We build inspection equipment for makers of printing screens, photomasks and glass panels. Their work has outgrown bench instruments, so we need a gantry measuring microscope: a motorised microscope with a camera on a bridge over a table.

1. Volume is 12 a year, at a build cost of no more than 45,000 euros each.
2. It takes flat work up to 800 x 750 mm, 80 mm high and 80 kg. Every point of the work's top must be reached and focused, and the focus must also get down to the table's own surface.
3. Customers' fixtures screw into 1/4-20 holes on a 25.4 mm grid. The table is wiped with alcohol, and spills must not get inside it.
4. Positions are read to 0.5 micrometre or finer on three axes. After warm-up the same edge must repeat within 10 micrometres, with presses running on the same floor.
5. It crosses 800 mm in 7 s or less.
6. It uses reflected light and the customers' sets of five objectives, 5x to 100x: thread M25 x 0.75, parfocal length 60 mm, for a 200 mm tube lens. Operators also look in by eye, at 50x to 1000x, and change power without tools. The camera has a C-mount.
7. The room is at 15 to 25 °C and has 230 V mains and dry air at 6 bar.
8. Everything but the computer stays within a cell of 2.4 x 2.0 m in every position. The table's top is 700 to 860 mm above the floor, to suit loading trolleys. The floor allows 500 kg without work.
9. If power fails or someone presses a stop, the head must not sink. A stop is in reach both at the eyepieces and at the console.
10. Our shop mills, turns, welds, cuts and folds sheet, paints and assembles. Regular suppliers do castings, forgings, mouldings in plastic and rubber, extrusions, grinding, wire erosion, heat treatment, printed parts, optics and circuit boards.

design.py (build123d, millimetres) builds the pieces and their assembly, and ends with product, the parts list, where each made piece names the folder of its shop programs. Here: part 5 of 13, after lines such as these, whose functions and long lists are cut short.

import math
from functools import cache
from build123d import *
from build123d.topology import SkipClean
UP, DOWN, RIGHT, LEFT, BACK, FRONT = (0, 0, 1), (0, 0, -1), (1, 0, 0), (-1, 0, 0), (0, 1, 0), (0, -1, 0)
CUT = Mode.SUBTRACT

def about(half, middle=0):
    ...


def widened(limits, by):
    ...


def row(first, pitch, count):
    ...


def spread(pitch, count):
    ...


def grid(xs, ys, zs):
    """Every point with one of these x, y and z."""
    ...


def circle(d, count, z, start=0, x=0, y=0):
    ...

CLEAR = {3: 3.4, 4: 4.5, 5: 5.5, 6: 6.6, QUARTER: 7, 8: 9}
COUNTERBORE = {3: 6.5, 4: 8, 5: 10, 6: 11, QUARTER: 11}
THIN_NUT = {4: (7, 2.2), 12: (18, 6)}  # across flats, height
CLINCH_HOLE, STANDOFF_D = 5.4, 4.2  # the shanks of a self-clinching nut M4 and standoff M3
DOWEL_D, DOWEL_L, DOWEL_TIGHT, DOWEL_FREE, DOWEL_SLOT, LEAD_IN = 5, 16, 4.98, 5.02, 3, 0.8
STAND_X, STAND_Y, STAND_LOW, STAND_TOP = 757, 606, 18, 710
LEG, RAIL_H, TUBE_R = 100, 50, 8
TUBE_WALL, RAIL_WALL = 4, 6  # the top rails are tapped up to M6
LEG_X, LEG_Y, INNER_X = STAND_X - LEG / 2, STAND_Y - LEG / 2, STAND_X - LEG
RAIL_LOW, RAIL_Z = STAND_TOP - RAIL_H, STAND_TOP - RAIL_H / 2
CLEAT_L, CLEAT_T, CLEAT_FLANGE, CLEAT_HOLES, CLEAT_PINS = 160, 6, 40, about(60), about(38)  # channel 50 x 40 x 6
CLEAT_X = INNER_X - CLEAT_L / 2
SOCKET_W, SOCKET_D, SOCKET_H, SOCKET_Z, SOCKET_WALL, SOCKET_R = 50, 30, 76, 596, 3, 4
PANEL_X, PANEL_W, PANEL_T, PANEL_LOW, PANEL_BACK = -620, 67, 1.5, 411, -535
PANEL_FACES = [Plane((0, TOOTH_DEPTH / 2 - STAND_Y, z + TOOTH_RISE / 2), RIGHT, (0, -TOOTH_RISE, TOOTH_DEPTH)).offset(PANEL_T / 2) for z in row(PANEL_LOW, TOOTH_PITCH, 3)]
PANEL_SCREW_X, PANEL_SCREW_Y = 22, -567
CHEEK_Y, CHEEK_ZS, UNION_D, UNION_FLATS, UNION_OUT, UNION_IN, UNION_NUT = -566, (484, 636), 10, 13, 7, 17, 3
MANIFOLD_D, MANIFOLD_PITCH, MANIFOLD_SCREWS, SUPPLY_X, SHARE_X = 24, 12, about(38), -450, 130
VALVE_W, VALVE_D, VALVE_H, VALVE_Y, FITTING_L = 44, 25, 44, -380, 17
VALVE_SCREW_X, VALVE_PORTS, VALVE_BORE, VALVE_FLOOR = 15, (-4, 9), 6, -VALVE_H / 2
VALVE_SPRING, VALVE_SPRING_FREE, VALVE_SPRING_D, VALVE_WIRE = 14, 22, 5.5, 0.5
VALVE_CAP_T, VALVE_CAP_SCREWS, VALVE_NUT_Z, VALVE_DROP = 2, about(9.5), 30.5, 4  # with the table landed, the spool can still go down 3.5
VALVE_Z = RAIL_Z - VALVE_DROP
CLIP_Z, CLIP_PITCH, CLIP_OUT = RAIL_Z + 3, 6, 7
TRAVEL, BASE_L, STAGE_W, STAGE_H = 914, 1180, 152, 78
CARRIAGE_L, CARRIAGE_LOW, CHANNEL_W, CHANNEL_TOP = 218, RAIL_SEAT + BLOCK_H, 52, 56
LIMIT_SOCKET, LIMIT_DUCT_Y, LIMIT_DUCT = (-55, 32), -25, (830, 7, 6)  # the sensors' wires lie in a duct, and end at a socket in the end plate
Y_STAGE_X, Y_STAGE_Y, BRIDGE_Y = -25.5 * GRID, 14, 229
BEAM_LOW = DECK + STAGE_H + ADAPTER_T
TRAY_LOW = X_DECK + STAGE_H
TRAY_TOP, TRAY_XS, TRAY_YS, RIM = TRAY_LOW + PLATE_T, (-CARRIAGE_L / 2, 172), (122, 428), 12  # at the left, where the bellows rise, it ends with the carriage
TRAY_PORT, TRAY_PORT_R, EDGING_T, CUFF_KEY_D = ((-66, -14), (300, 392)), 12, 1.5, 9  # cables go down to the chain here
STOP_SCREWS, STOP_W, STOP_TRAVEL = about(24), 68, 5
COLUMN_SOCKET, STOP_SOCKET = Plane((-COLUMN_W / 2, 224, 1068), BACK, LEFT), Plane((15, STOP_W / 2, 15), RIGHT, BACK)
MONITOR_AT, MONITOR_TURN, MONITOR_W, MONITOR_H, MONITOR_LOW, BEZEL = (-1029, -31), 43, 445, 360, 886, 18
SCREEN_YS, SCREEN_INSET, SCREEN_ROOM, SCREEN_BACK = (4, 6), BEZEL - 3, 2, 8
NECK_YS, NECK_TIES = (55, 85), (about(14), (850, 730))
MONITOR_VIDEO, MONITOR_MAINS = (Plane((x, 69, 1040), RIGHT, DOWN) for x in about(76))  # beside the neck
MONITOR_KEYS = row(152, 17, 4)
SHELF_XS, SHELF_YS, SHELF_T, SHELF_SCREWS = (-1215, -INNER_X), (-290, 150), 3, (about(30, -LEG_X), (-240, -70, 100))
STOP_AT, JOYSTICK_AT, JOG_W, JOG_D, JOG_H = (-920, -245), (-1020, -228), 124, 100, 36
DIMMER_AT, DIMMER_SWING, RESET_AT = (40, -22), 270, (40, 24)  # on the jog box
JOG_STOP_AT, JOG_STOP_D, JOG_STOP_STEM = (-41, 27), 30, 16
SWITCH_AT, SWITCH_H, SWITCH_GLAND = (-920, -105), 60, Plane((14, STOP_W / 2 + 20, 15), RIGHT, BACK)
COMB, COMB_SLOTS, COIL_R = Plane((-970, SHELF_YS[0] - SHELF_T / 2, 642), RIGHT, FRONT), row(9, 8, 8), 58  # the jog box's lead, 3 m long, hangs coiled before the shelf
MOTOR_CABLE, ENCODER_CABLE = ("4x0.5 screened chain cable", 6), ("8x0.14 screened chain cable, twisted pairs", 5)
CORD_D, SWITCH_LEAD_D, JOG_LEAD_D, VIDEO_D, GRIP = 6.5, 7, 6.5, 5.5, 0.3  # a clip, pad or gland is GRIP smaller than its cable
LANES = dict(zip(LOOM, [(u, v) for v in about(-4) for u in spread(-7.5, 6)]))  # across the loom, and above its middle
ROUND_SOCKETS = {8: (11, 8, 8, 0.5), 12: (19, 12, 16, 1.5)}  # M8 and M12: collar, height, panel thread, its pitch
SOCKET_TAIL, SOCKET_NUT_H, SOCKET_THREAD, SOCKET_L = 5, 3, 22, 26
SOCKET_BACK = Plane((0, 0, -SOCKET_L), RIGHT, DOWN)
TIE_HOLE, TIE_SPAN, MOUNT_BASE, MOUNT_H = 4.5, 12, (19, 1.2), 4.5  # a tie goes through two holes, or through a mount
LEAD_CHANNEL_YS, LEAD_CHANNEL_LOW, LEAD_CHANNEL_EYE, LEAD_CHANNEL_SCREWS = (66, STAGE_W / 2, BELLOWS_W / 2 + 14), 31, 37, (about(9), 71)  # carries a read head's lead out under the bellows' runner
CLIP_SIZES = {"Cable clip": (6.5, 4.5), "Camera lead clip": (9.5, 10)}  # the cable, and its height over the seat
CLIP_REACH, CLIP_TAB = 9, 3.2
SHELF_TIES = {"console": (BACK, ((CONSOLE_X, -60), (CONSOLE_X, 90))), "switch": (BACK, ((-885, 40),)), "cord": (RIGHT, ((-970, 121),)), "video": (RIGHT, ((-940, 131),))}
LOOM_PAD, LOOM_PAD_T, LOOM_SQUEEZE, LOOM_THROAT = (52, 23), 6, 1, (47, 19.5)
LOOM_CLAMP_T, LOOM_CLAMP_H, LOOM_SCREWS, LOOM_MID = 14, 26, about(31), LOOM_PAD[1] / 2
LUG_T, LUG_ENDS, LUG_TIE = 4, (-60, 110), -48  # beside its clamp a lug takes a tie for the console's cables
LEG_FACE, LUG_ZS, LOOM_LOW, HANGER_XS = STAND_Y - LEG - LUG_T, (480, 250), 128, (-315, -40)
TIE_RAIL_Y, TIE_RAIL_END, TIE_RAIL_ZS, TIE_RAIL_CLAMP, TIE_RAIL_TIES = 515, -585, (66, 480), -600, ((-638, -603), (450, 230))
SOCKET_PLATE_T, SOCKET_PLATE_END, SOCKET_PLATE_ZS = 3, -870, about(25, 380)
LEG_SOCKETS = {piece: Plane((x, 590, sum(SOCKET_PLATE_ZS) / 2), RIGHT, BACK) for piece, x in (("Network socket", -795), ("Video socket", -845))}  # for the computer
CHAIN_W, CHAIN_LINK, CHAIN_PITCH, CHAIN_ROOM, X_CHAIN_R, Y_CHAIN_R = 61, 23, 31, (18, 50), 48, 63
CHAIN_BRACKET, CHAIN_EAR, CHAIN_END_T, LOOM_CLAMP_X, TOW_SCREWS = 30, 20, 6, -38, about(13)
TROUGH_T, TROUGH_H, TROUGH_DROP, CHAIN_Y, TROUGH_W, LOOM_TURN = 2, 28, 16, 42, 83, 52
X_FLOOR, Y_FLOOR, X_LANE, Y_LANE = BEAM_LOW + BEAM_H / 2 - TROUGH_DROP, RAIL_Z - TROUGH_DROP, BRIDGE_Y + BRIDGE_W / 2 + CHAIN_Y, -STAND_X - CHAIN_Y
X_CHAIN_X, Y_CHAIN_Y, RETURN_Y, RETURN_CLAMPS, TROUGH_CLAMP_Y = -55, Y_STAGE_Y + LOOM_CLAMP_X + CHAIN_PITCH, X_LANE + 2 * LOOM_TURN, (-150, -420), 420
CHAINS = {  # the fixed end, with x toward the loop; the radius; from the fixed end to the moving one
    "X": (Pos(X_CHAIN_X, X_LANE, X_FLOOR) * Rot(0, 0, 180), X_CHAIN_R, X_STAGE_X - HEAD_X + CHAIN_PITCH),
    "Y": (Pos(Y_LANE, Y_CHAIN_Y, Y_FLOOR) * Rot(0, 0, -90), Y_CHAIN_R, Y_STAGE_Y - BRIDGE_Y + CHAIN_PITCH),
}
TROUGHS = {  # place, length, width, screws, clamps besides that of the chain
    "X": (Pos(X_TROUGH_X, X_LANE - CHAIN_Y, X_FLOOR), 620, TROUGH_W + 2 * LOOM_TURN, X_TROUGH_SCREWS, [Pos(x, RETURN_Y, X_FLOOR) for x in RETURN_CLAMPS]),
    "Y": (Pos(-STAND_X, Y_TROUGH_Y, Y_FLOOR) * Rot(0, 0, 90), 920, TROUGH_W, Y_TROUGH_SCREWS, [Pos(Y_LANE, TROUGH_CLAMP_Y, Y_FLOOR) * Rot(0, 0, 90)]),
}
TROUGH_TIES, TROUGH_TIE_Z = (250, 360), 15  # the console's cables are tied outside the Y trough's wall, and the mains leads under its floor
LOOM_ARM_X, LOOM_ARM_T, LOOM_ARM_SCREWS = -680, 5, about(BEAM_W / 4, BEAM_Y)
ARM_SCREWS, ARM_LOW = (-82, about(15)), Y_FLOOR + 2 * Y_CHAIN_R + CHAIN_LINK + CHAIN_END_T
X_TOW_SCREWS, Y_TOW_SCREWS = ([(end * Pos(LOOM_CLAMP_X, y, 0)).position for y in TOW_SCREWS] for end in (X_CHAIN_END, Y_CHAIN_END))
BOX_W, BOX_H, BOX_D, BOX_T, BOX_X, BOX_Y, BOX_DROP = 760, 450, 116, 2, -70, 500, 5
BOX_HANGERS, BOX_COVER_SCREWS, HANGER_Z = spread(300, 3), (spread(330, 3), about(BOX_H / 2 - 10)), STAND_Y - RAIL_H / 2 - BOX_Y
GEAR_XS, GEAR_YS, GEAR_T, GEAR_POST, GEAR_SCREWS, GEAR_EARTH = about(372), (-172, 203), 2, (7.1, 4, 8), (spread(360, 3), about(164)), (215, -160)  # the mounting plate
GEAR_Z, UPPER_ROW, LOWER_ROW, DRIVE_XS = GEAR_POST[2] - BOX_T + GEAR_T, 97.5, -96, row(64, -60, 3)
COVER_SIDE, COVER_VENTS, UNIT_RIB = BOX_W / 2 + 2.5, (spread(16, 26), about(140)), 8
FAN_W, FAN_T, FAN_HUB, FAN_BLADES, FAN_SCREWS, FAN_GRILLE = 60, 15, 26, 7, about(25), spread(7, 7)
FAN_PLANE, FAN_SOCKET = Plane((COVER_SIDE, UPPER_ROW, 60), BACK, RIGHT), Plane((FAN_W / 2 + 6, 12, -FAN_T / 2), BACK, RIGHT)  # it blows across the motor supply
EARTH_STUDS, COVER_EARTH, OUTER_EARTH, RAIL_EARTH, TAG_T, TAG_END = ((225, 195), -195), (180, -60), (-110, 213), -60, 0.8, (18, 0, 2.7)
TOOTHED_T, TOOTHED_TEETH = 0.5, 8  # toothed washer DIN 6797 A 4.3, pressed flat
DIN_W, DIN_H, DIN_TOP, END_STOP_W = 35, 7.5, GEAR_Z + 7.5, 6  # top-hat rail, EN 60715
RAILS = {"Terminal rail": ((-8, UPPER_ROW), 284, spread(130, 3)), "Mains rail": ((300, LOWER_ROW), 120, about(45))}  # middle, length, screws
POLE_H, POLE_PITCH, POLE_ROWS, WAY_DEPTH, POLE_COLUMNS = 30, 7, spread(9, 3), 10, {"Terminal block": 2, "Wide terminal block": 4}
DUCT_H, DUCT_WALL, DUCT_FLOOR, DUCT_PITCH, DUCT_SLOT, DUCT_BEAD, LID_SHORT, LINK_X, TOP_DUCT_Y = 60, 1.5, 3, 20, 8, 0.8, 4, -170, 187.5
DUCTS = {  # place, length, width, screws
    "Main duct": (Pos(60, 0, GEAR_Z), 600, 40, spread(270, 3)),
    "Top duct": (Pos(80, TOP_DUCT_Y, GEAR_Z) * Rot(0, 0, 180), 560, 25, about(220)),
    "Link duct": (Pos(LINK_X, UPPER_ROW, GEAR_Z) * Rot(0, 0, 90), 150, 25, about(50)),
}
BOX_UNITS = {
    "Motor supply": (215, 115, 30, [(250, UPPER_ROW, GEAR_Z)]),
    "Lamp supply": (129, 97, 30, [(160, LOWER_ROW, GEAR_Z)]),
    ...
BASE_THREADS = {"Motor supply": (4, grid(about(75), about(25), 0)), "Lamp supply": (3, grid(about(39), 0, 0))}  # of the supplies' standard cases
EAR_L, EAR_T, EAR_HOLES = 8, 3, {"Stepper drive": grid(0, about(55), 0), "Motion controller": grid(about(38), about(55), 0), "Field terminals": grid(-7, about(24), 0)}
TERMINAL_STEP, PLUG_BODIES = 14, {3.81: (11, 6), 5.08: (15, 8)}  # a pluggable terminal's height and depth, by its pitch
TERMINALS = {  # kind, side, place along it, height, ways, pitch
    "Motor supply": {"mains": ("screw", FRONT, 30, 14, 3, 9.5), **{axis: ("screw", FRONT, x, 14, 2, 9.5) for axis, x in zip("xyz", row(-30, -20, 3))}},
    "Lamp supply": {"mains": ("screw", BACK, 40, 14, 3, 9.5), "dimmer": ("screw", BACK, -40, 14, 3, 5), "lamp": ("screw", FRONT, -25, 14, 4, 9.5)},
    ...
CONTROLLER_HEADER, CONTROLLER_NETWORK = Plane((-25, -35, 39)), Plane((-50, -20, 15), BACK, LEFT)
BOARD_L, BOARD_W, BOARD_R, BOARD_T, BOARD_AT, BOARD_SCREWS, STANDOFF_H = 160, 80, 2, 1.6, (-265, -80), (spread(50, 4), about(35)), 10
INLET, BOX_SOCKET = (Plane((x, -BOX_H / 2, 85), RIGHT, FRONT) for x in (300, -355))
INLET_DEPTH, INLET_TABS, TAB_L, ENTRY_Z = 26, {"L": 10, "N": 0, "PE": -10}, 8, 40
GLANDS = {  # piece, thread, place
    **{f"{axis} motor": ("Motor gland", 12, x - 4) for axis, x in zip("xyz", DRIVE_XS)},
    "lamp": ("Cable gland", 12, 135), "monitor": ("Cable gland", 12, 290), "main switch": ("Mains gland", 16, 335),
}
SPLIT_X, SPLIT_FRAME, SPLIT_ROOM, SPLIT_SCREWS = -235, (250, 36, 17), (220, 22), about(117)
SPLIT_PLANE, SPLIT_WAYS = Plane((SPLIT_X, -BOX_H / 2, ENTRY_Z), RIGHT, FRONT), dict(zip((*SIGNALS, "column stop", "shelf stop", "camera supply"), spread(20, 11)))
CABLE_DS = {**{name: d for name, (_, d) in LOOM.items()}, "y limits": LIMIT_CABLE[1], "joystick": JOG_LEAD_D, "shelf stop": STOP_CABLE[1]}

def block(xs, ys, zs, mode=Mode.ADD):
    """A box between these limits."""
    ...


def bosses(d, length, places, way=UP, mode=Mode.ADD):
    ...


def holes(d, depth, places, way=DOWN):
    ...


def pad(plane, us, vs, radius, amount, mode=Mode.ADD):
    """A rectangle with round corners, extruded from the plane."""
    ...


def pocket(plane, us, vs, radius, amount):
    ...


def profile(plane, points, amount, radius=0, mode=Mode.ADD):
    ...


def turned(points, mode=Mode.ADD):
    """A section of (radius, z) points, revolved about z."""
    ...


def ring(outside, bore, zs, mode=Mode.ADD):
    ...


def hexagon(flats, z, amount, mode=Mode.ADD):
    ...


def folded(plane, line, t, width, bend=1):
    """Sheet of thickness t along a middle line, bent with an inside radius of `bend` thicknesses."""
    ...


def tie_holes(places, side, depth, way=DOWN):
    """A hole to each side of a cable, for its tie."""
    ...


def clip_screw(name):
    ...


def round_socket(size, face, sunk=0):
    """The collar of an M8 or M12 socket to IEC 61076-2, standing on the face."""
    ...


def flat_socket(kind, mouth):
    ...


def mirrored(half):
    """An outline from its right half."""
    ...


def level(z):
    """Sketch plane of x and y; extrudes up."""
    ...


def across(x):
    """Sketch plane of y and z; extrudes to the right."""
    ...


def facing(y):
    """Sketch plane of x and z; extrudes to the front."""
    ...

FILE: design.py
# ======== Monitor, controls and cable ways

@cache
def make_monitor():
    middle = MONITOR_LOW + MONITOR_H / 2
    with BuildPart() as monitor:
        pad(facing(0), about(MONITOR_W / 2), about(MONITOR_H / 2, middle), 6, -24)
        chamfer(monitor.edges().group_by(Axis.Y)[0], 2)
        with BuildSketch(facing(24)):
            with Locations((0, middle)):
                RectangleRounded(MONITOR_W - 40, MONITOR_H - 40, 40)
        extrude(amount=24 - NECK_YS[0], taper=40)
        for inset, ys in ((BEZEL, (0, SCREEN_YS[0])), (SCREEN_INSET - SCREEN_ROOM, (SCREEN_YS[0], SCREEN_BACK))):
            block(about(MONITOR_W / 2 - inset), ys, about(MONITOR_H / 2 - inset, middle), CUT)
        bosses(8, 1.5, grid(MONITOR_KEYS[:-1], 0, MONITOR_LOW + BEZEL / 2), FRONT)
        bosses(10, 1.5, grid(MONITOR_KEYS[-1], 0, MONITOR_LOW + BEZEL / 2), FRONT)
        for kind, mouth in (("HDMI", MONITOR_VIDEO), ("C13", MONITOR_MAINS)):
            pad(mouth, about(24), about(15), 3, -60)
            flat_socket(kind, mouth)
    return monitor.part


@cache
def make_monitor_screen():
    with BuildPart() as screen:
        block(about(MONITOR_W / 2 - SCREEN_INSET), SCREEN_YS, about(MONITOR_H / 2 - SCREEN_INSET, MONITOR_LOW + MONITOR_H / 2))
    return screen.part


@cache
def make_screen_cushion():  # a foam frame presses the screen to the bezel
    with BuildPart() as cushion:
        for inset, mode in ((SCREEN_INSET, Mode.ADD), (2 * SCREEN_INSET, CUT)):
            block(about(MONITOR_W / 2 - inset), (SCREEN_YS[1], SCREEN_BACK + 0.8), about(MONITOR_H / 2 - inset, MONITOR_LOW + MONITOR_H / 2), mode)
    return cushion.part


@cache
def make_monitor_stand():
    with BuildPart() as stand:
        pad(level(RAIL_LOW), about(120), (-55, 115), 50, 12)
        pad(level(RAIL_LOW), about(48), NECK_YS, 8, MONITOR_LOW + MONITOR_H / 2 + 50 - RAIL_LOW)
        with Locations(*[Plane(p, UP, BACK) for p in grid(NECK_TIES[0], NECK_YS[1] - MOUNT_BASE[1], NECK_TIES[1])]):  # tie bridges
            add(make_tie_mount())
    return stand.part


@cache
def make_shelf():
    (front, back), z = SHELF_YS, RAIL_LOW - SHELF_T / 2
    with BuildPart() as shelf:
        folded(across(SHELF_XS[0]), [(front, z - 30), (front, z), (back, z), (back, z - 30)], SHELF_T, SHELF_XS[1] - SHELF_XS[0])
        holes(CLEAR[6], SHELF_T, grid(*SHELF_SCREWS, RAIL_LOW))
        holes(CLEAR[4], SHELF_T, [(x + d, y, RAIL_LOW) for x, y in (STOP_AT, SWITCH_AT) for d in STOP_SCREWS])
        holes(3, SHELF_T, [clip_screw("shelf")])
        for along, places in SHELF_TIES.values():
            tie_holes([(x, y, RAIL_LOW) for x, y in places], Vector(along).cross(Vector(UP)), SHELF_T)
    return shelf.part


@cache
def make_shelf_rib():
    (tip, root), top = SHELF_XS, RAIL_LOW - SHELF_T
    with BuildPart() as rib:
        profile(facing(SHELF_T / 2), [(tip + 10, top), (tip + 10, top - 12), (-STAND_X, top - 28), (root - 5, top - 28), (root - 5, top)], SHELF_T)
    return rib.part


@cache
def make_loom_lug():
    with BuildPart() as lug:
        pad(level(-LUG_T), about(12), LUG_ENDS, 3, LUG_T)
        holes(4, LUG_T, grid(0, LOOM_SCREWS, 0))
        tie_holes(grid(0, LUG_TIE, 0), BACK, LUG_T)
    return lug.part

@cache
def make_tie_rail():  # a fin on the leg: the loom passes before it; the mains leads and the Y stage's cables come down behind it
    (low, top), (xs, zs) = TIE_RAIL_ZS, TIE_RAIL_TIES
    with BuildPart() as rail:
        block((-INNER_X, TIE_RAIL_END), (TIE_RAIL_Y, TIE_RAIL_Y + LUG_T), (low, top))
        fillet(rail.edges().filter_by(Axis.Y).group_by(Axis.X)[-1], 8)
        holes(4, LUG_T, [(TIE_RAIL_CLAMP, TIE_RAIL_Y, LOOM_LOW + z) for z in LOOM_SCREWS], BACK)
        tie_holes(grid(TIE_RAIL_CLAMP, TIE_RAIL_Y, LOOM_LOW + LUG_TIE), UP, LUG_T, BACK)
        tie_holes(grid(xs, TIE_RAIL_Y, zs), RIGHT, LUG_T, BACK)
    return rail.part


@cache
def make_socket_plate():
    faces = [face.origin for face in LEG_SOCKETS.values()]
    with BuildPart() as plate:
        block((SOCKET_PLATE_END, -STAND_X), (faces[0].Y - SOCKET_PLATE_T, faces[0].Y), SOCKET_PLATE_ZS)
        fillet(plate.edges().filter_by(Axis.Y).group_by(Axis.X)[0], 8)
        holes(SOCKET_THREAD + 0.3, SOCKET_PLATE_T, faces, FRONT)
    return plate.part


@cache
def make_loom_arm():  # carries the loom over the raised end of the Y bellows
    clamp = RETURN_Y - BRIDGE_Y
    with BuildPart() as arm:
        pad(level(0), about(15), (LOOM_ARM_SCREWS[0] - 10, clamp + LOOM_SCREWS[1] + 8), 4, LOOM_ARM_T)
        holes(CLEAR[6], LOOM_ARM_T, grid(0, LOOM_ARM_SCREWS, 0), UP)
        holes(4, LOOM_ARM_T, [(0, clamp + y, 0) for y in LOOM_SCREWS], UP)
    return arm.part


@cache
def make_loom_clamp():  # squeezes its pad round the cables
    width, height = LOOM_PAD
    with BuildPart() as clamp:
        block(about(LOOM_CLAMP_T / 2), about(LOOM_SCREWS[1] + 5.5), (0, LOOM_CLAMP_H))
        block(about(LOOM_CLAMP_T / 2), about(LOOM_THROAT[0] / 2), (0, LOOM_THROAT[1]), CUT)
        pocket(level(0), about(LOOM_PAD_T / 2), about(width / 2 + 1.2), 2.9, height - LOOM_SQUEEZE)
        holes(CLEAR[4], LOOM_CLAMP_H, grid(0, LOOM_SCREWS, 0), UP)
    return clamp.part


@cache
def make_loom_pad():  # each cable has a hole of its own size, and goes in through a slit with its plugs on
    width, height = LOOM_PAD
    with BuildPart() as insert:
        block(about(LOOM_PAD_T / 2), about(width / 2), about(height / 2))
        for name, (y, z) in LANES.items():
            holes(CABLE_DS[name] - GRIP, LOOM_PAD_T, grid(LOOM_PAD_T / 2, y, z), LEFT)
            block(about(LOOM_PAD_T / 2), about(GRIP, y), (z, math.copysign(height / 2, z)), CUT)
    return insert.part


@cache
def make_lead_channel():  # its slot grips the lead, and a tie goes round its tip
    (root, flank, tip), d = LEAD_CHANNEL_YS, ENCODER_CABLE[1]
    with BuildPart() as channel:
        block(widened(LEAD_CHANNEL_SCREWS[0], 4), (root, flank), (LEAD_CHANNEL_LOW, CARRIAGE_LOW))
        block(about(d), (root, tip), (LEAD_CHANNEL_LOW, LEAD_CHANNEL_EYE + d / 2))
        fillet(channel.edges().filter_by(Axis.Z).sort_by_distance((0, flank, LEAD_CHANNEL_LOW))[:2], 3.5)
        block(about((d - GRIP) / 2), (root, tip), (LEAD_CHANNEL_EYE - d / 2, CARRIAGE_LOW), CUT)
        holes(CLEAR[3], CARRIAGE_LOW - LEAD_CHANNEL_LOW, grid(*LEAD_CHANNEL_SCREWS, CARRIAGE_LOW))
    return channel.part


@cache
def make_cable_clip(name):
    d, rise = CLIP_SIZES[name]
    with BuildPart() as clip:
        pad(level(0), about(4), (0, CLIP_REACH + 4), 1, CLIP_TAB)
        block(about(4), about(d / 2 + 1), (0, rise))
        bosses(d + 2, 8, grid(-4, 0, rise), RIGHT)
        holes(d - GRIP, 8, grid(-4, 0, rise), RIGHT)
        holes(CLEAR[3], CLIP_TAB, grid(0, CLIP_REACH, 0), UP)
    return clip.part


@cache
def make_tie_mount():
    side, base = MOUNT_BASE
    with BuildPart() as mount:
        pad(level(0), about(side / 2), about(side / 2), 2, base)
        block(about(4), about(5), (base, MOUNT_H))
        block(about(2.2), about(5), (base, MOUNT_H - 1.5), CUT)
    return mount.part


@cache
def make_lead_comb():  # each turn of the jog box's lead is pressed into a slot
    with BuildPart() as comb:
        pad(level(0), about(14), about(10), 2, 2)
        block(about(5), (-7, 4), (2, COMB_SLOTS[-1] + 5))
        holes(JOG_LEAD_D - GRIP, 10, grid(-5, 0, COMB_SLOTS), RIGHT)
        with Locations(*grid(0, 3, COMB_SLOTS)):
            Box(10, 6, JOG_LEAD_D - 1.5, mode=CUT)
    return comb.part


@cache
def make_sensor_duct():  # the wires are pressed in between its lips
    length, width, height = LIMIT_DUCT
    with BuildPart() as duct:
        block(about(length / 2), about(width / 2), (0, height))
        block(about(length / 2), about(width / 2 - 0.8), (0.8, height - 0.8), CUT)
        block(about(length / 2), about(0.4), (0.8, height), CUT)
    return duct.part


@cache
def make_tray_grommet():  # its lower lip is trimmed off over the carriage
    with BuildPart() as edging:
        for grown, low, top, mode in ((0, TRAY_LOW, TRAY_TOP, Mode.ADD), (EDGING_T, TRAY_LOW - EDGING_T, TRAY_LOW, Mode.ADD), (EDGING_T, TRAY_TOP, TRAY_TOP + EDGING_T, Mode.ADD), (-EDGING_T, TRAY_LOW - EDGING_T, TRAY_TOP + EDGING_T, CUT)):
            pad(level(low), *(widened(limits, grown) for limits in TRAY_PORT), TRAY_PORT_R + grown, top - low, mode)
        block(TRAY_XS, (BRIDGE_Y, BRIDGE_Y + STAGE_W / 2 + 1), (TRAY_LOW - EDGING_T, TRAY_LOW), CUT)
    return edging.part


@cache
def make_panel_socket(size, wall):
    with BuildPart() as socket:
        bosses(ROUND_SOCKETS[size][2], wall + SOCKET_TAIL, grid(0, 0, 0), DOWN)
        round_socket(size, Plane.XY)
    return socket.part


@cache
def make_panel_socket_nut(size):
    d = ROUND_SOCKETS[size][2]
    with BuildPart() as nut:
        hexagon(d + 3, 0, SOCKET_NUT_H)
        holes(d, SOCKET_NUT_H, grid(0, 0, 0), UP)
    return nut.part


@cache
def make_stop_station():
    with BuildPart() as station:
        pad(level(0), about(STOP_W / 2), about(STOP_W / 2), 6, 53)
        holes(22.1, 30, grid(0, 0, 53))
        round_socket(12, STOP_SOCKET)
        holes(4, 8, grid(STOP_SCREWS, 0, 0), UP)
    return station.part


@cache
def make_stop_button():
    with BuildPart() as button:
        turned([(0, 23 + STOP_TRAVEL), (11, 23 + STOP_TRAVEL), (11, 73), (20, 76), (20, 86), (12, 92), (0, 92)])
    return button.part


@cache
def make_jog_box():  # is taken from the shelf to wherever the user stands
    with BuildPart() as jog_box:
        pad(level(0), about(JOG_W / 2), about(JOG_D / 2), 10, JOG_H)
        turned([(0, JOG_H), (20, JOG_H), (5, 50), (5, 56), (11, 60), (11, 81), (7, 85), (0, 85)])
        bosses(12, 4, grid(*RESET_AT, JOG_H))
        holes(6.05, 12, grid(*DIMMER_AT, JOG_H))
        holes(JOG_STOP_STEM + 0.1, 20, grid(*JOG_STOP_AT, JOG_H))
    return jog_box.part


@cache
def make_jog_stop_button():
    r, stem = JOG_STOP_D / 2, JOG_STOP_STEM / 2
    with BuildPart() as button:
        turned([(0, STOP_TRAVEL - 20), (stem, STOP_TRAVEL - 20), (stem, 14), (r, 16), (r, 24), (stem, 28), (0, 28)])
    return button.part


@cache
def make_main_switch():  # its lead leaves through the gland in its back
    with BuildPart() as switch:
        pad(level(0), about(STOP_W / 2), about(STOP_W / 2), 6, SWITCH_H)
        bosses(20, SWITCH_GLAND.origin.Y - STOP_W / 2, [SWITCH_GLAND.origin], FRONT)
        holes(SWITCH_LEAD_D, 10, [SWITCH_GLAND.origin], FRONT)
        holes(8.05, 12, grid(0, 0, SWITCH_H))
        holes(4, 8, grid(STOP_SCREWS, 0, 0), UP)
    return switch.part


@cache
def make_switch_handle():
    with BuildPart() as handle:
        turned([(0, -12), (4, -12), (4, 1), (24, 1), (24, 5), (0, 5)])
        pad(level(5), about(5), about(23), 4, 15)
        holes(7, 10, grid(5, -14, 12), LEFT)  # for the padlock
    return handle.part


@cache
def make_dimmer_knob():
    with BuildPart() as knob:
        turned([(0, -12), (3, -12), (3, 1), (10, 1), (10, 14), (9, 15), (0, 15)])
        holes(2, 14, circle(21, 12, 15))
    return knob.part


def trough_nuts(axis):
    """For the chain's fixed end and the clamps."""
    place, *_, clamps = TROUGHS[axis]
    seats = [CHAINS[axis][0] * Pos(x, 0, 0) for x in (-CHAIN_BRACKET / 2, LOOM_CLAMP_X)] + clamps
    return [(place.inverse() * seat * Pos(0, y, 0)).position for seat in seats for y in LOOM_SCREWS]


def chain_trough(axis):
    t, (_, length, width, screws, _) = TROUGH_T, TROUGHS[axis]
    folded(across(-length / 2), [(t / 2, TROUGH_H), (t / 2, -t / 2), (width, -t / 2), (width, TROUGH_H)], t, length)
    holes(CLEAR[6], t, grid(screws, 0, TROUGH_DROP), BACK)
    holes(11, t, grid(screws, width - t / 2, TROUGH_DROP), BACK)  # for the key
    holes(CLINCH_HOLE, t, trough_nuts(axis))


@cache
def make_y_trough():
    with BuildPart() as trough:
        chain_trough("Y")
        tie_holes(grid(TROUGH_TIES, TROUGH_W - TROUGH_T / 2, TROUGH_TIE_Z), UP, TROUGH_T, BACK)
        tie_holes(grid(TROUGH_TIES, CHAIN_Y, 0), BACK, TROUGH_T)
    return trough.part


@cache
def make_x_trough():  # the cables turn and run back beside the chain
    with BuildPart() as trough:
        chain_trough("X")
    return trough.part


def chain_bend(axis):
    """From the fixed end to where the chain leaves its trough; one link still lies there at the end of the travel."""
    return (TRAVEL / 2 + CHAIN_PITCH + CHAINS[axis][2]) / 2


@cache
def make_chain_run(axis, upper):
    (_, radius, offset), run = CHAINS[axis], chain_bend(axis)
    middle, (end, side) = radius + CHAIN_LINK / 2, (offset, 1) if upper else (0, -1)
    back = middle + side * middle
    with BuildPart() as chain:
        block((end - CHAIN_BRACKET, end), widened(LOOM_SCREWS, 5.5), (back, back - side * CHAIN_EAR))
        for high, wide, mode in ((CHAIN_LINK, CHAIN_W, Mode.ADD), (*CHAIN_ROOM, CUT)):
            with BuildSketch(facing(wide / 2)):
                with Locations((run, middle)):
                    Circle(radius + high / 2)
                    Circle(radius - high / 2, mode=CUT)
                with Locations((run, middle + side * (middle / 2 + 0.1))):
                    Rectangle(middle, middle, align=(Align.MIN, Align.CENTER), mode=Mode.INTERSECT)
                with Locations((run, middle + side * radius)):
                    Rectangle(run - end + CHAIN_BRACKET, high, align=(Align.MAX, Align.CENTER))
            extrude(amount=wide, mode=mode)
        windows = grid(row(end + CHAIN_PITCH / 2, CHAIN_PITCH, int((run - end) / CHAIN_PITCH)), 0, middle + side * radius)
        with Locations(*windows, *[Pos(run, 0, middle) * Rot(0, 90 - side * a, 0) * Pos(0, 0, radius) for a in (36, 72)]):
            Box(CHAIN_PITCH / 2, CHAIN_ROOM[1], CHAIN_LINK + 6, mode=CUT)
        for x, y, z in grid(end - CHAIN_BRACKET / 2, LOOM_SCREWS, back - side * CHAIN_LINK):
            holes(CLEAR[4], CHAIN_LINK, grid(x, y, z), (0, 0, side))
            holes(COUNTERBORE[4], CHAIN_LINK - CHAIN_EAR, grid(x, y, z), (0, 0, side))
    return chain.part


@cache
def make_chain_end():  # tows the chain by its last link, and the cables by the clamp before it
    with BuildPart() as plate:
        pad(level(-CHAIN_END_T), (LOOM_CLAMP_X - 9, -5), widened(LOOM_SCREWS, 6), 3, CHAIN_END_T)
        holes(4, CHAIN_END_T, grid((-CHAIN_BRACKET / 2, LOOM_CLAMP_X), LOOM_SCREWS, 0) + grid(LOOM_CLAMP_X, TOW_SCREWS, 0))
    return plate.part


@cache
def make_chain_arm():  # takes the Y chain's moving end
    x, top, low = ARM_SCREWS[0], BEAM_LOW + TROUGH_T / 2, ARM_LOW + TROUGH_T / 2
    with BuildPart() as arm:
        folded(facing(25), [(x + 10, top), (-117, top), (-117, low), (-176, low)], TROUGH_T, 50)
        holes(CLEAR[4], TROUGH_T, grid(*ARM_SCREWS, BEAM_LOW), UP)
        holes(CLEAR[4], TROUGH_T, Y_TOW_SCREWS, UP)
    return arm.part


def unit_holes(name, pattern, z):
    return [(x + u, y + v, z) for x, y, _ in BOX_UNITS[name][3] for u, v, _ in pattern]


def terminal_face(name, group):
    """Where a group of terminals opens in its unit: x along its ways, z the way that the wires leave."""
    (length, width, *_), (_, side, along, height, *_) = BOX_UNITS[name], TERMINALS[name][group]
    at = (side[0] * length / 2, along, height) if side[0] else (along, side[1] * width / 2, height)
    return Plane(at, UP if "drive" in name else BACK if side[0] else RIGHT, side)


def block_ways(name):
    """Row by row from below."""
    return [(x, y, POLE_H) for y in POLE_ROWS for x in spread(POLE_PITCH, POLE_COLUMNS[name])]


EAR_SCREWS = [p for name, pattern in EAR_HOLES.items() for p in unit_holes(name, pattern, GEAR_Z + EAR_T)]
DUCT_SCREWS = [(place * Pos(x, 0, DUCT_FLOOR)).position for place, *_, screws in DUCTS.values() for x in screws]
STANDOFFS = [(BOARD_AT[0] + x, BOARD_AT[1] + y, z) for x, y, z in grid(*BOARD_SCREWS, GEAR_Z - GEAR_T)]
RAIL_SCREWS = [(x + u, y, GEAR_Z) for (x, y), _, screws in RAILS.values() for u in screws]


@cache
def make_drive_box():
    y, z = (BOX_H - BOX_T) / 2, BOX_D - BOX_T / 2
    with BuildPart() as box:
        folded(across(-BOX_W / 2), mirrored([(y - 19, z), (y, z), (y, -BOX_T / 2)]), BOX_T, BOX_W)
        holes(CLEAR[6], BOX_T, grid(BOX_HANGERS, BOX_H / 2, HANGER_Z), FRONT)
        holes(CLINCH_HOLE, BOX_T, grid(*BOX_COVER_SCREWS, BOX_D) + grid(*EARTH_STUDS, 0) + grid(*OUTER_EARTH, 0))
        holes(GEAR_POST[0], BOX_T, grid(*GEAR_SCREWS, 0))
        holes(SOCKET_THREAD + 0.3, BOX_T, [BOX_SOCKET.origin], BACK)
        for _, d, x in GLANDS.values():
            holes(d + 0.2, BOX_T, grid(x, -BOX_H / 2, ENTRY_Z), BACK)
        pocket(SPLIT_PLANE, *(about(side / 2) for side in SPLIT_ROOM), 2, -BOX_T)
        holes(CLEAR[4], BOX_T, [SPLIT_PLANE.from_local_coords((x, 0)) for x in SPLIT_SCREWS], BACK)
        block(about(23.75, INLET.origin.X), about(BOX_T, -y), about(13.75, INLET.origin.Z), CUT)
    return box.part


@cache
def make_mounting_plate():  # is fitted out and wired on the bench
    with BuildPart() as plate:
        pad(level(GEAR_Z), GEAR_XS, GEAR_YS, 4, -GEAR_T)
        holes(CLEAR[4], GEAR_T, grid(*GEAR_SCREWS, GEAR_Z))
        for name, (size, pattern) in BASE_THREADS.items():
            holes(CLEAR[size], GEAR_T, unit_holes(name, pattern, GEAR_Z))
        holes(3, EAR_T + GEAR_T, EAR_SCREWS)
        holes(3, DUCT_FLOOR + GEAR_T, DUCT_SCREWS)
        holes(4, GEAR_T, RAIL_SCREWS + grid(*GEAR_EARTH, GEAR_Z))
        holes(STANDOFF_D, GEAR_T, STANDOFFS, UP)
    return plate.part


@cache
def make_duct(name):  # a finger is broken out where the link duct joins
    place, length, width, screws = DUCTS[name]
    side, bead = width / 2, DUCT_H - 3
    with BuildPart() as duct:
        profile(across(-length / 2), mirrored([(side, 0), (side, bead), (side + DUCT_BEAD, bead), (side, DUCT_H)]), length)
        block(about(length / 2), about(side - DUCT_WALL), (DUCT_FLOOR, DUCT_H), CUT)
        with Locations(*grid(spread(DUCT_PITCH, round(length / DUCT_PITCH) - 1), 0, 2 * DUCT_FLOOR)):
            Box(DUCT_SLOT, 2 * width, DUCT_H, align=(Align.CENTER, Align.CENTER, Align.MIN), mode=CUT)
        if name != "Link duct":
            block(about(DUCT_PITCH / 2, (place.inverse() * Pos(LINK_X, 0, 0)).position.X), (0, width), (2 * DUCT_FLOOR, DUCT_H), CUT)
        holes(CLEAR[3], DUCT_FLOOR, grid(screws, 0, 0), UP)
    return duct.part


@cache
def make_duct_lid(name):  # its lips snap under the fingers' beads
    _, length, width, _ = DUCTS[name]
    side, bead = width / 2 + 0.05, DUCT_H - 3.05
    inside = [(side + DUCT_BEAD, DUCT_H), (side + DUCT_BEAD, bead), (side, bead), (side + DUCT_BEAD, bead - 2)]
    half = [*inside, (side + DUCT_BEAD + 1, bead - 2), (side + DUCT_BEAD + 1, DUCT_H + DUCT_WALL)]
    with BuildPart() as lid:
        profile(across((LID_SHORT - length) / 2), mirrored(half), length - LID_SHORT)
    return lid.part


@cache
def make_entry_frame():  # its lid, screwed on along the seam, presses the grommets round the cables
    length, width, height = SPLIT_FRAME
    with BuildPart() as frame:
        pad(level(0), about(length / 2), about(width / 2), 4, height)
        block(*(about(side / 2) for side in SPLIT_ROOM), (0, height), CUT)
        block(about(length / 2), about(0.25, SPLIT_ROOM[1] / 2), (height - 1, height), CUT)
        holes(CLEAR[4], height, grid(SPLIT_SCREWS, 0, height))
    return frame.part


@cache
def make_entry_grommets():
    height = SPLIT_FRAME[2]
    with BuildPart() as grommets:
        block(*(about(side / 2) for side in SPLIT_ROOM), (0, height))
        for name, x in SPLIT_WAYS.items():
            holes(CABLE_DS[name] - GRIP, height, grid(x, 0, 0), UP)
            block(about(0.1, x), (0, SPLIT_ROOM[1] / 2), (0, height), CUT)
    return grommets.part


@cache
def make_drive_box_cover():
    x = COVER_SIDE + BOX_T / 2
    with BuildPart() as cover:
        folded(facing(BOX_H / 2), mirrored([(x, -BOX_T), (x, BOX_D + BOX_T / 2)]), BOX_T, BOX_H)
        holes(CLEAR[4], BOX_T, grid(*BOX_COVER_SCREWS, BOX_D), UP)
        holes(CLINCH_HOLE, BOX_T, grid(*COVER_EARTH, BOX_D), UP)
        with BuildSketch(level(BOX_D)):
            with Locations(*grid(*COVER_VENTS, 0)):
                SlotOverall(50, 4, rotation=90)
        extrude(amount=BOX_T, mode=CUT)
        with BuildSketch(FAN_PLANE):
            for u in FAN_GRILLE:
                with Locations((u, 0)):
                    SlotOverall(2 * round(math.sqrt((FAN_W / 2 - 2) ** 2 - u ** 2)), 4.5, rotation=90)
            with Locations(*grid(FAN_SCREWS, FAN_SCREWS, 0)):
                Circle(CLEAR[4] / 2)
        extrude(amount=BOX_T, mode=CUT)
    return cover.part


@cache
def make_fan():
    with BuildPart() as fan:
        pad(level(0), about(FAN_W / 2), about(FAN_W / 2), 4, -FAN_T)
        holes(FAN_W - 3, FAN_T, grid(0, 0, 0))
        holes(CLEAR[4], FAN_T, grid(FAN_SCREWS, FAN_SCREWS, 0))
        bosses(FAN_HUB, FAN_T - 1, grid(0, 0, -FAN_T))
        with Locations((0, 0, 1 - FAN_T)), PolarLocations(0, 2, angular_range=180):
            Box(FAN_W - 1, 3, 2)
        with Locations((0, 0, 1 - FAN_T / 2)), PolarLocations(FAN_HUB / 2 + 5, FAN_BLADES):
            Box(17, 13, 1, rotation=(40, 0, 0))
        pad(FAN_SOCKET, about(5), about(4), 0.5, -7)
        flat_socket("JST XH", FAN_SOCKET)
    return fan.part


def rail_hook(top):
    """Half the section of a foot that catches under the lips of a top-hat rail, whose face lies at z = top."""
    lip = DIN_W / 2 + 0.05
    return [(lip, top), (lip, top - 1.05), (lip - 0.6, top - 1.05), (lip + 0.5, top - 4.5), (lip + 2, top - 4.5), (lip + 2, top + 6.5)]


@cache
def make_box_unit(name):  # a cased unit with its terminals
    length, width, height, _ = BOX_UNITS[name]
    with BuildPart() as unit:
        block(about(length / 2), about(width / 2), (0, height))
        for group, (kind, side, _, z, ways, pitch) in TERMINALS[name].items():
            face = terminal_face(name, group)
            if kind == "plug":
                high, deep = PLUG_BODIES[pitch]
                pocket(face, about(ways * pitch / 2 + 0.5), about(high / 2), 0.5, -deep)
            else:
                block(about(length / 2), (side[1] * width / 2, side[1] * (width / 2 - TERMINAL_STEP)), (z + 7, height), CUT)
                mouths = [face.from_local_coords((x, 0)) for x in spread(pitch, ways)]
                holes(3, TERMINAL_STEP - 4, mouths, -face.z_dir)
                holes(3, 3, [p - face.z_dir * TERMINAL_STEP / 2 + (0, 0, 7) for p in mouths])  # their screws
        if name == "Motion controller":
            pad(CONTROLLER_HEADER, about(20.5), about(4.5), 0.5, height - CONTROLLER_HEADER.origin.Z)
            flat_socket("IDC", CONTROLLER_HEADER)
            flat_socket("RJ45", CONTROLLER_NETWORK)
        if name in BASE_THREADS:
            holes(BASE_THREADS[name][0], 5, BASE_THREADS[name][1], UP)
        elif name in EAR_HOLES:
            block(about(length / 2), about(width / 2 + EAR_L), (0, EAR_T))
            holes(CLEAR[3], EAR_T, EAR_HOLES[name], UP)
        else:
            profile(across(-length / 2), mirrored(rail_hook(0)), length)
        if "drive" in name:  # heat sink
            with Locations(*grid(length / 2, 0, row(2 * UNIT_RIB, UNIT_RIB, 5))):
                Box(length / 2, width, UNIT_RIB - 2, mode=CUT)
        elif "supply" in name:  # vents
            with Locations(*grid(spread(2 * UNIT_RIB, length // (2 * UNIT_RIB) - 1), 0, height)):
                Box(UNIT_RIB / 2, width / 2, 2, mode=CUT)
    return unit.part


@cache
def make_interface_board():
    with BuildPart() as board:
        pad(level(0), about(BOARD_L / 2), about(BOARD_W / 2), BOARD_R, BOARD_T)
        holes(3.2, BOARD_T, grid(*BOARD_SCREWS, BOARD_T))
    return board.part


@cache
def make_earth_tag():
    with BuildPart() as tag:
        pad(level(0), (-4, 12), about(4), 3.9, TAG_T)
        bosses(5, 10, [TAG_END], LEFT)
        holes(4.3, TAG_T, grid(0, 0, 0), UP)
    return tag.part


@cache
def make_toothed_washer():
    with BuildPart() as washer:
        ring(8, 4.3, (0, TOOTHED_T))
        with PolarLocations(4, TOOTHED_TEETH):
            Box(2, 1.2, 4 * TOOTHED_T, mode=CUT)
    return washer.part


@cache
def make_din_rail(name):
    _, length, screws = RAILS[name]
    half = [(12.5, 1), (12.5, DIN_H), (DIN_W / 2, DIN_H), (DIN_W / 2, DIN_H - 1), (13.5, DIN_H - 1), (13.5, 0)]
    with BuildPart() as rail:
        profile(across(-length / 2), mirrored(half[::-1]), length)
        holes(CLEAR[4], 1, grid(screws, 0, 0), UP)
    return rail.part


@cache
def make_terminal_block(name):  # its two hooks catch under the rail's lips
    half, width = [*rail_hook(DIN_H), (14.5, 14), (14.5, POLE_H)], POLE_COLUMNS[name] * POLE_PITCH + 1.9
    with BuildPart() as terminal_block:
        profile(across(-width / 2), mirrored(half), width)
        holes(3.5, WAY_DEPTH, block_ways(name))
    return terminal_block.part


@cache
def make_rail_end_stop():
    with BuildPart() as end_stop:
        profile(across(-END_STOP_W / 2), mirrored([*rail_hook(DIN_H), (8, POLE_H)]), END_STOP_W)
    return end_stop.part


@cache
def make_data_socket(kind):
    with BuildPart() as socket:
        turned([(0, -SOCKET_L), (SOCKET_THREAD / 2, -SOCKET_L), (SOCKET_THREAD / 2, 0), (14, 0), (14, 3), (0, 3)])
        for mouth in (level(3), SOCKET_BACK):
            flat_socket(kind, mouth)
    return socket.part


@cache
def make_cable_gland(d, bore):
    r = d / 2
    with BuildPart() as gland:
        turned([(0, -8), (r, -8), (r, 0), (r + 1.2, 0), (r + 1.2, 16), (r - 1, 21), (0, 21)])
        hexagon(d + 3, 0, 4)
        holes(bore, 29, grid(0, 0, 21))
    return gland.part


@cache
def make_mains_inlet():
    with BuildPart() as inlet:
        pad(level(0), about(25.75), about(15.5), 2, 3)
        pad(level(0), about(23.7), about(13.7), 2, -INLET_DEPTH)
        profile(across(-6), mirrored([(13.5, -9), (14.3, -BOX_T)]), 12)
        pocket(level(3), (-22, -4), about(11.5), 3, -17)
        block((8, 20), about(9), (3, 4))  # the fuse's drawer
        for x in INLET_TABS.values():
            block(about(0.4, x), about(3.15), (-INLET_DEPTH - TAB_L, -INLET_DEPTH))
    return inlet.part


# ======== Where each copy stands, in the order of assembly

PLACES, BODIES, JOINS = {}, {"stand": []}, []
HERE, SCREW_TRAVEL, CLINCH_TRAVEL = Location(), 80, 30


def aimed(points, way):
    """Places whose z points that way."""
    return [Plane(p, z_dir=way).location for p in points]


def join(how, copies, others):
    JOINS.extend([a, b, how] for a in copies for b in others)

class Module:
    """Pieces that are put together in one frame of coordinates; `way` is the side that a piece comes from."""

    def __init__(self, name, body, frame=HERE, travel=150):
        self.name, self.body, self.frame, self.travel, self.steps = name, body, frame, travel, []

    def point(self, *p):
        return [round(v, 4) for v in (self.frame * Pos(*p)).position]

    def way(self, v):
        return [round(c, 6) for c in (self.frame * Pos(*v)).position - self.frame.position]

    def place(self, piece, places=HERE, body=None):
        copies = []
        for place in places if isinstance(places, list) else [places]:
            PLACES.setdefault(piece, []).append(self.frame * place)
            copies.append(f"{piece}-{len(PLACES[piece])}")
        BODIES.setdefault(body or self.body, []).extend(copies)
        return copies

    def step(self, copies, way=UP, travel=None):
        how = {"path": [self.way(v) for v in way]} if isinstance(way, list) else {"from": self.way(way), "travel": travel or self.travel}
        self.steps.append({"put": copies, **(how if any("put" in s for s in self.steps) else {})})
        return copies

    def put(self, piece, places=HERE, way=UP, body=None, travel=None):
        return self.step(self.place(piece, places, body), way, travel)

    def screw(self, piece, points, way=UP, body=None):
        return self.put(piece, aimed(points, way), way, body, SCREW_TRAVEL)

    def dowel(self, points, holder, way=UP, body=None):
        """Pins that are pressed half their length into the holder."""
        pins = self.put("Dowel", [at * Pos(0, 0, -DOWEL_L / 2) for at in aimed(points, way)], way, body, SCREW_TRAVEL + DOWEL_L * 2)
        join("press", pins, holder)

    def clinch(self, points, sheet, way):
        """Self-clinching nuts, pressed into thin sheet on the side away from their screws."""
        join("press", self.put("Clinch nut", aimed(points, way), way, travel=CLINCH_TRAVEL), sheet)

    def take(self, module, way=UP, travel=None):
        self.steps.append({"group": module.name, "steps": module.steps})
        self.step(["@" + module.name], way, travel)

    def latest(self):
        """What was put last."""
        return [step for step in self.steps if "put" in step][-1]["put"][-1]


# ---- Stand: two welded side frames and two bolted rails
machine = Module("machine", "stand", travel=300)
LEGS = {(x, y): Pos(x * LEG_X, y * LEG_Y, STAND_TOP) * Rot(0, 0, turn) for x, y, turn in ((-1, -1, 0), (-1, 1, 180), (1, -1, 0), (1, 1, 90))}
CROSS_RAILS = {y: Pos(0, y * (STAND_Y - RAIL_H / 2), RAIL_Z) * Rot(0, 0, 90 + 90 * y) for y in (-1, 1)}
LEG_LUGS, BOX_LUGS = [Plane((Y_LANE, LEG_FACE, z), DOWN, FRONT).location for z in LUG_ZS], [Plane((x, BOX_Y - BOX_T, LOOM_LOW), LEFT, BACK).location for x in HANGER_XS]
CLEATS = {}


def fit_feed_throughs(module, sockets, wall):
    for piece, face in sockets.items():
        module.put(piece, face.location, tuple(face.z_dir), travel=SCREW_TRAVEL)
        module.screw("Socket nut", [face.offset(-wall).origin], tuple(-face.z_dir))


def side_frame(name, side, upper_rail):
    frame = Module(name, "stand")
    legs = frame.put("Leg", LEGS[side, -1])
    rails = frame.put("Floor tie", Pos(side * LEG_X, 0, STAND_LOW + RAIL_H / 2), BACK) + frame.put(upper_rail, Pos(side * LEG_X, 0, RAIL_Z), BACK)
    legs = legs + frame.put("Leg", LEGS[side, 1], BACK)
    join("weld", rails, legs)
    for leg, end in zip(legs, (-1, 1)):
        join("weld", frame.put("Foot plate", Pos(side * LEG_X, end * LEG_Y, STAND_LOW), DOWN), [leg])
        CLEATS[side, end] = frame.put("Cleat", CROSS_RAILS[end] * Pos(-side * end * CLEAT_X, RAIL_H / 2, 0), (-side, 0, 0))
        join("weld", CLEATS[side, end], [leg])
    join("weld", frame.put("Rest socket", Pos(side * LEG_X, -STAND_Y - SOCKET_D / 2, SOCKET_Z), FRONT), legs[:1])
    if side < 0:
        for piece, places, way in (("Loom lug", LEG_LUGS, FRONT), ("Tie rail", HERE, RIGHT), ("Socket plate", HERE, LEFT)):
            join("weld", frame.put(piece, places, way), legs[1:])
        fit_feed_throughs(frame, LEG_SOCKETS, SOCKET_PLATE_T)
    for y in about(LEG_Y):
        foot = Module(f"{name}, {'front' if y < 0 else 'rear'} foot", "stand", Pos(side * LEG_X, y, 0))
        foot.put("Levelling foot")
        foot.put("Thin nut M12", Pos(0, 0, STAND_LOW - THIN_NUT[12][1]))
        frame.take(foot, DOWN)
    return frame


def fit_cross_rail(piece, end):
    rail = Module(piece.lower(), "stand", CROSS_RAILS[end])
    tube = rail.put(piece)
    for side in (-1, 1):
        join("weld", rail.put("Nut bar", Pos(side * CLEAT_X, RAIL_H / 2 - RAIL_WALL, 0), (side, 0, 0)), tube)
    machine.take(rail, (0, end, 0))


def bolt_cross_rails(side):
    """The screws clamp bare faces, and two pins in each joint keep the stand square."""
    for end, rail in ((-1, "Front rail-1"), (1, "Rear rail-1")):
        face, out = end * (STAND_Y - RAIL_H), (0, -end, 0)
        machine.screw("Cap screw M8x25", [(side * CLEAT_X + d, face - end * CLEAT_T, RAIL_Z) for d in CLEAT_HOLES], out)
        join("press", machine.screw("Spring pin", [(side * CLEAT_X + d, face, RAIL_Z) for d in CLEAT_PINS], out), CLEATS[side, end] + [rail])


machine.take(side_frame("left frame", -1, "Left side rail"))
fit_cross_rail("Front rail", -1)
fit_cross_rail("Rear rail", 1)
bolt_cross_rails(-1)
machine.take(side_frame("right frame", 1, "Right side rail"), RIGHT)
bolt_cross_rails(1)

# ---- Air panel
panel = Module("air panel", "stand", Pos(PANEL_X, 0, 0))
panel_face = panel.put("Air panel")
for side in (-1, 1):
    join("weld", panel.put("Panel cheek", Pos(side * (PANEL_W + PANEL_T) / 2, 0, 0), (side, 0, 0)), panel_face)
AIR_INLET = Plane((PANEL_W / 2 + PANEL_T, CHEEK_Y, CHEEK_ZS[0]), BACK, RIGHT).location
panel.put("Air inlet", AIR_INLET, RIGHT)
panel.put("Air inlet nut", AIR_INLET * Pos(0, 0, -PANEL_T - UNION_NUT), [(-UNION_IN - 5, 0, 0), (0, 80, 0)])
machine.take(panel, DOWN)
machine.screw("Cap screw M5x8", grid(about(PANEL_SCREW_X, PANEL_X), PANEL_SCREW_Y, RAIL_LOW - PANEL_T), DOWN)
*GAUGES, REGULATOR = (panel.frame * face.location for face in PANEL_FACES)
PANEL_OUT, PANEL_IN = tuple(PANEL_FACES[0].z_dir), tuple(-PANEL_FACES[0].z_dir)
for gauge in GAUGES:
    machine.step(machine.place("Gauge case", gauge) + machine.place("Gauge dial", gauge), PANEL_OUT)
    machine.put("Gauge nut", gauge * Pos(0, 0, -PANEL_T - 5), PANEL_IN)
machine.step(machine.place("Regulator body", REGULATOR) + machine.place("Regulator knob", REGULATOR, "regulator knob"), PANEL_IN)
machine.put("Regulator nut", REGULATOR, PANEL_OUT)

# ---- Levelling valves
VALVES = [Pos(side * (INNER_X - VALVE_D / 2), VALVE_Y, VALVE_Z) * Rot(0, 0, -90 * side) for side in (-1, 1)] + [Pos(0, STAND_Y - RAIL_H - VALVE_D / 2, VALVE_Z)]
SPRINGS = []
for k, frame in enumerate(VALVES, 1):
    valve = Module(f"levelling valve {k}", "stand", frame)
    valve.put("Valve body")
    valve.put("Valve cap", Pos(0, 0, VALVE_FLOOR - VALVE_CAP_T), DOWN)
    valve.screw("Button screw M3x6", grid(VALVE_CAP_SCREWS, 0, VALVE_FLOOR - VALVE_CAP_T), DOWN)
    spring, = valve.put("Valve spring", Pos(0, 0, VALVE_FLOOR))
    valve.put("Valve plunger", body=f"plunger {k}")
    valve.put("Valve cap", Pos(0, 0, VALVE_H / 2))
    valve.screw("Button screw M3x6", grid(VALVE_CAP_SCREWS, 0, VALVE_H / 2 + VALVE_CAP_T))
    valve.put("Thin nut M4", Pos(0, 0, VALVE_NUT_Z), body=f"plunger {k}")
    valve.put("Valve pad", body=f"plunger {k}")
    valve.screw("Air fitting", grid(0, -VALVE_D / 2, VALVE_PORTS), FRONT)
    out = tuple(valve.way(FRONT))
    machine.take(valve, out)
    machine.screw("Cap screw M5x30", [valve.point(x, -VALVE_D / 2, VALVE_DROP) for x in about(VALVE_SCREW_X)], out)
    SPRINGS.append({"copy": spring, "from": ["stand", valve.point(0, 0, VALVE_FLOOR)], "to": [f"plunger {k}", valve.point(0, 0, VALVE_FLOOR + VALVE_SPRING)]})

MANIFOLDS = {"Supply manifold": CROSS_RAILS[-1] * Pos(SUPPLY_X, RAIL_H / 2, 0), "Rear manifold": CROSS_RAILS[1] * Pos(-SHARE_X, RAIL_H / 2, 0)}
for (piece, frame), out in zip(MANIFOLDS.items(), (BACK, FRONT)):
    machine.put(piece, frame, out)
    machine.screw("Cap screw M5x30", [(frame * Pos(x, MANIFOLD_D, 0)).position for x in MANIFOLD_SCREWS], out)
for points, run, out, holder in (
    (grid((-200, 100, 400), RAIL_H - STAND_Y, CLIP_Z), RIGHT, BACK, "Front rail-1"),
    (grid((-400, -250, 380), STAND_Y - RAIL_H, CLIP_Z), RIGHT, FRONT, "Rear rail-1"),
    (grid(-INNER_X, (-170, 110, 410), CLIP_Z), BACK, RIGHT, "Left side rail-1"),
):
    join("glue", machine.put("Tube clip", [Plane(p, run, out).location for p in points], out), [holder])

# ---- Isolators
load_plates = []
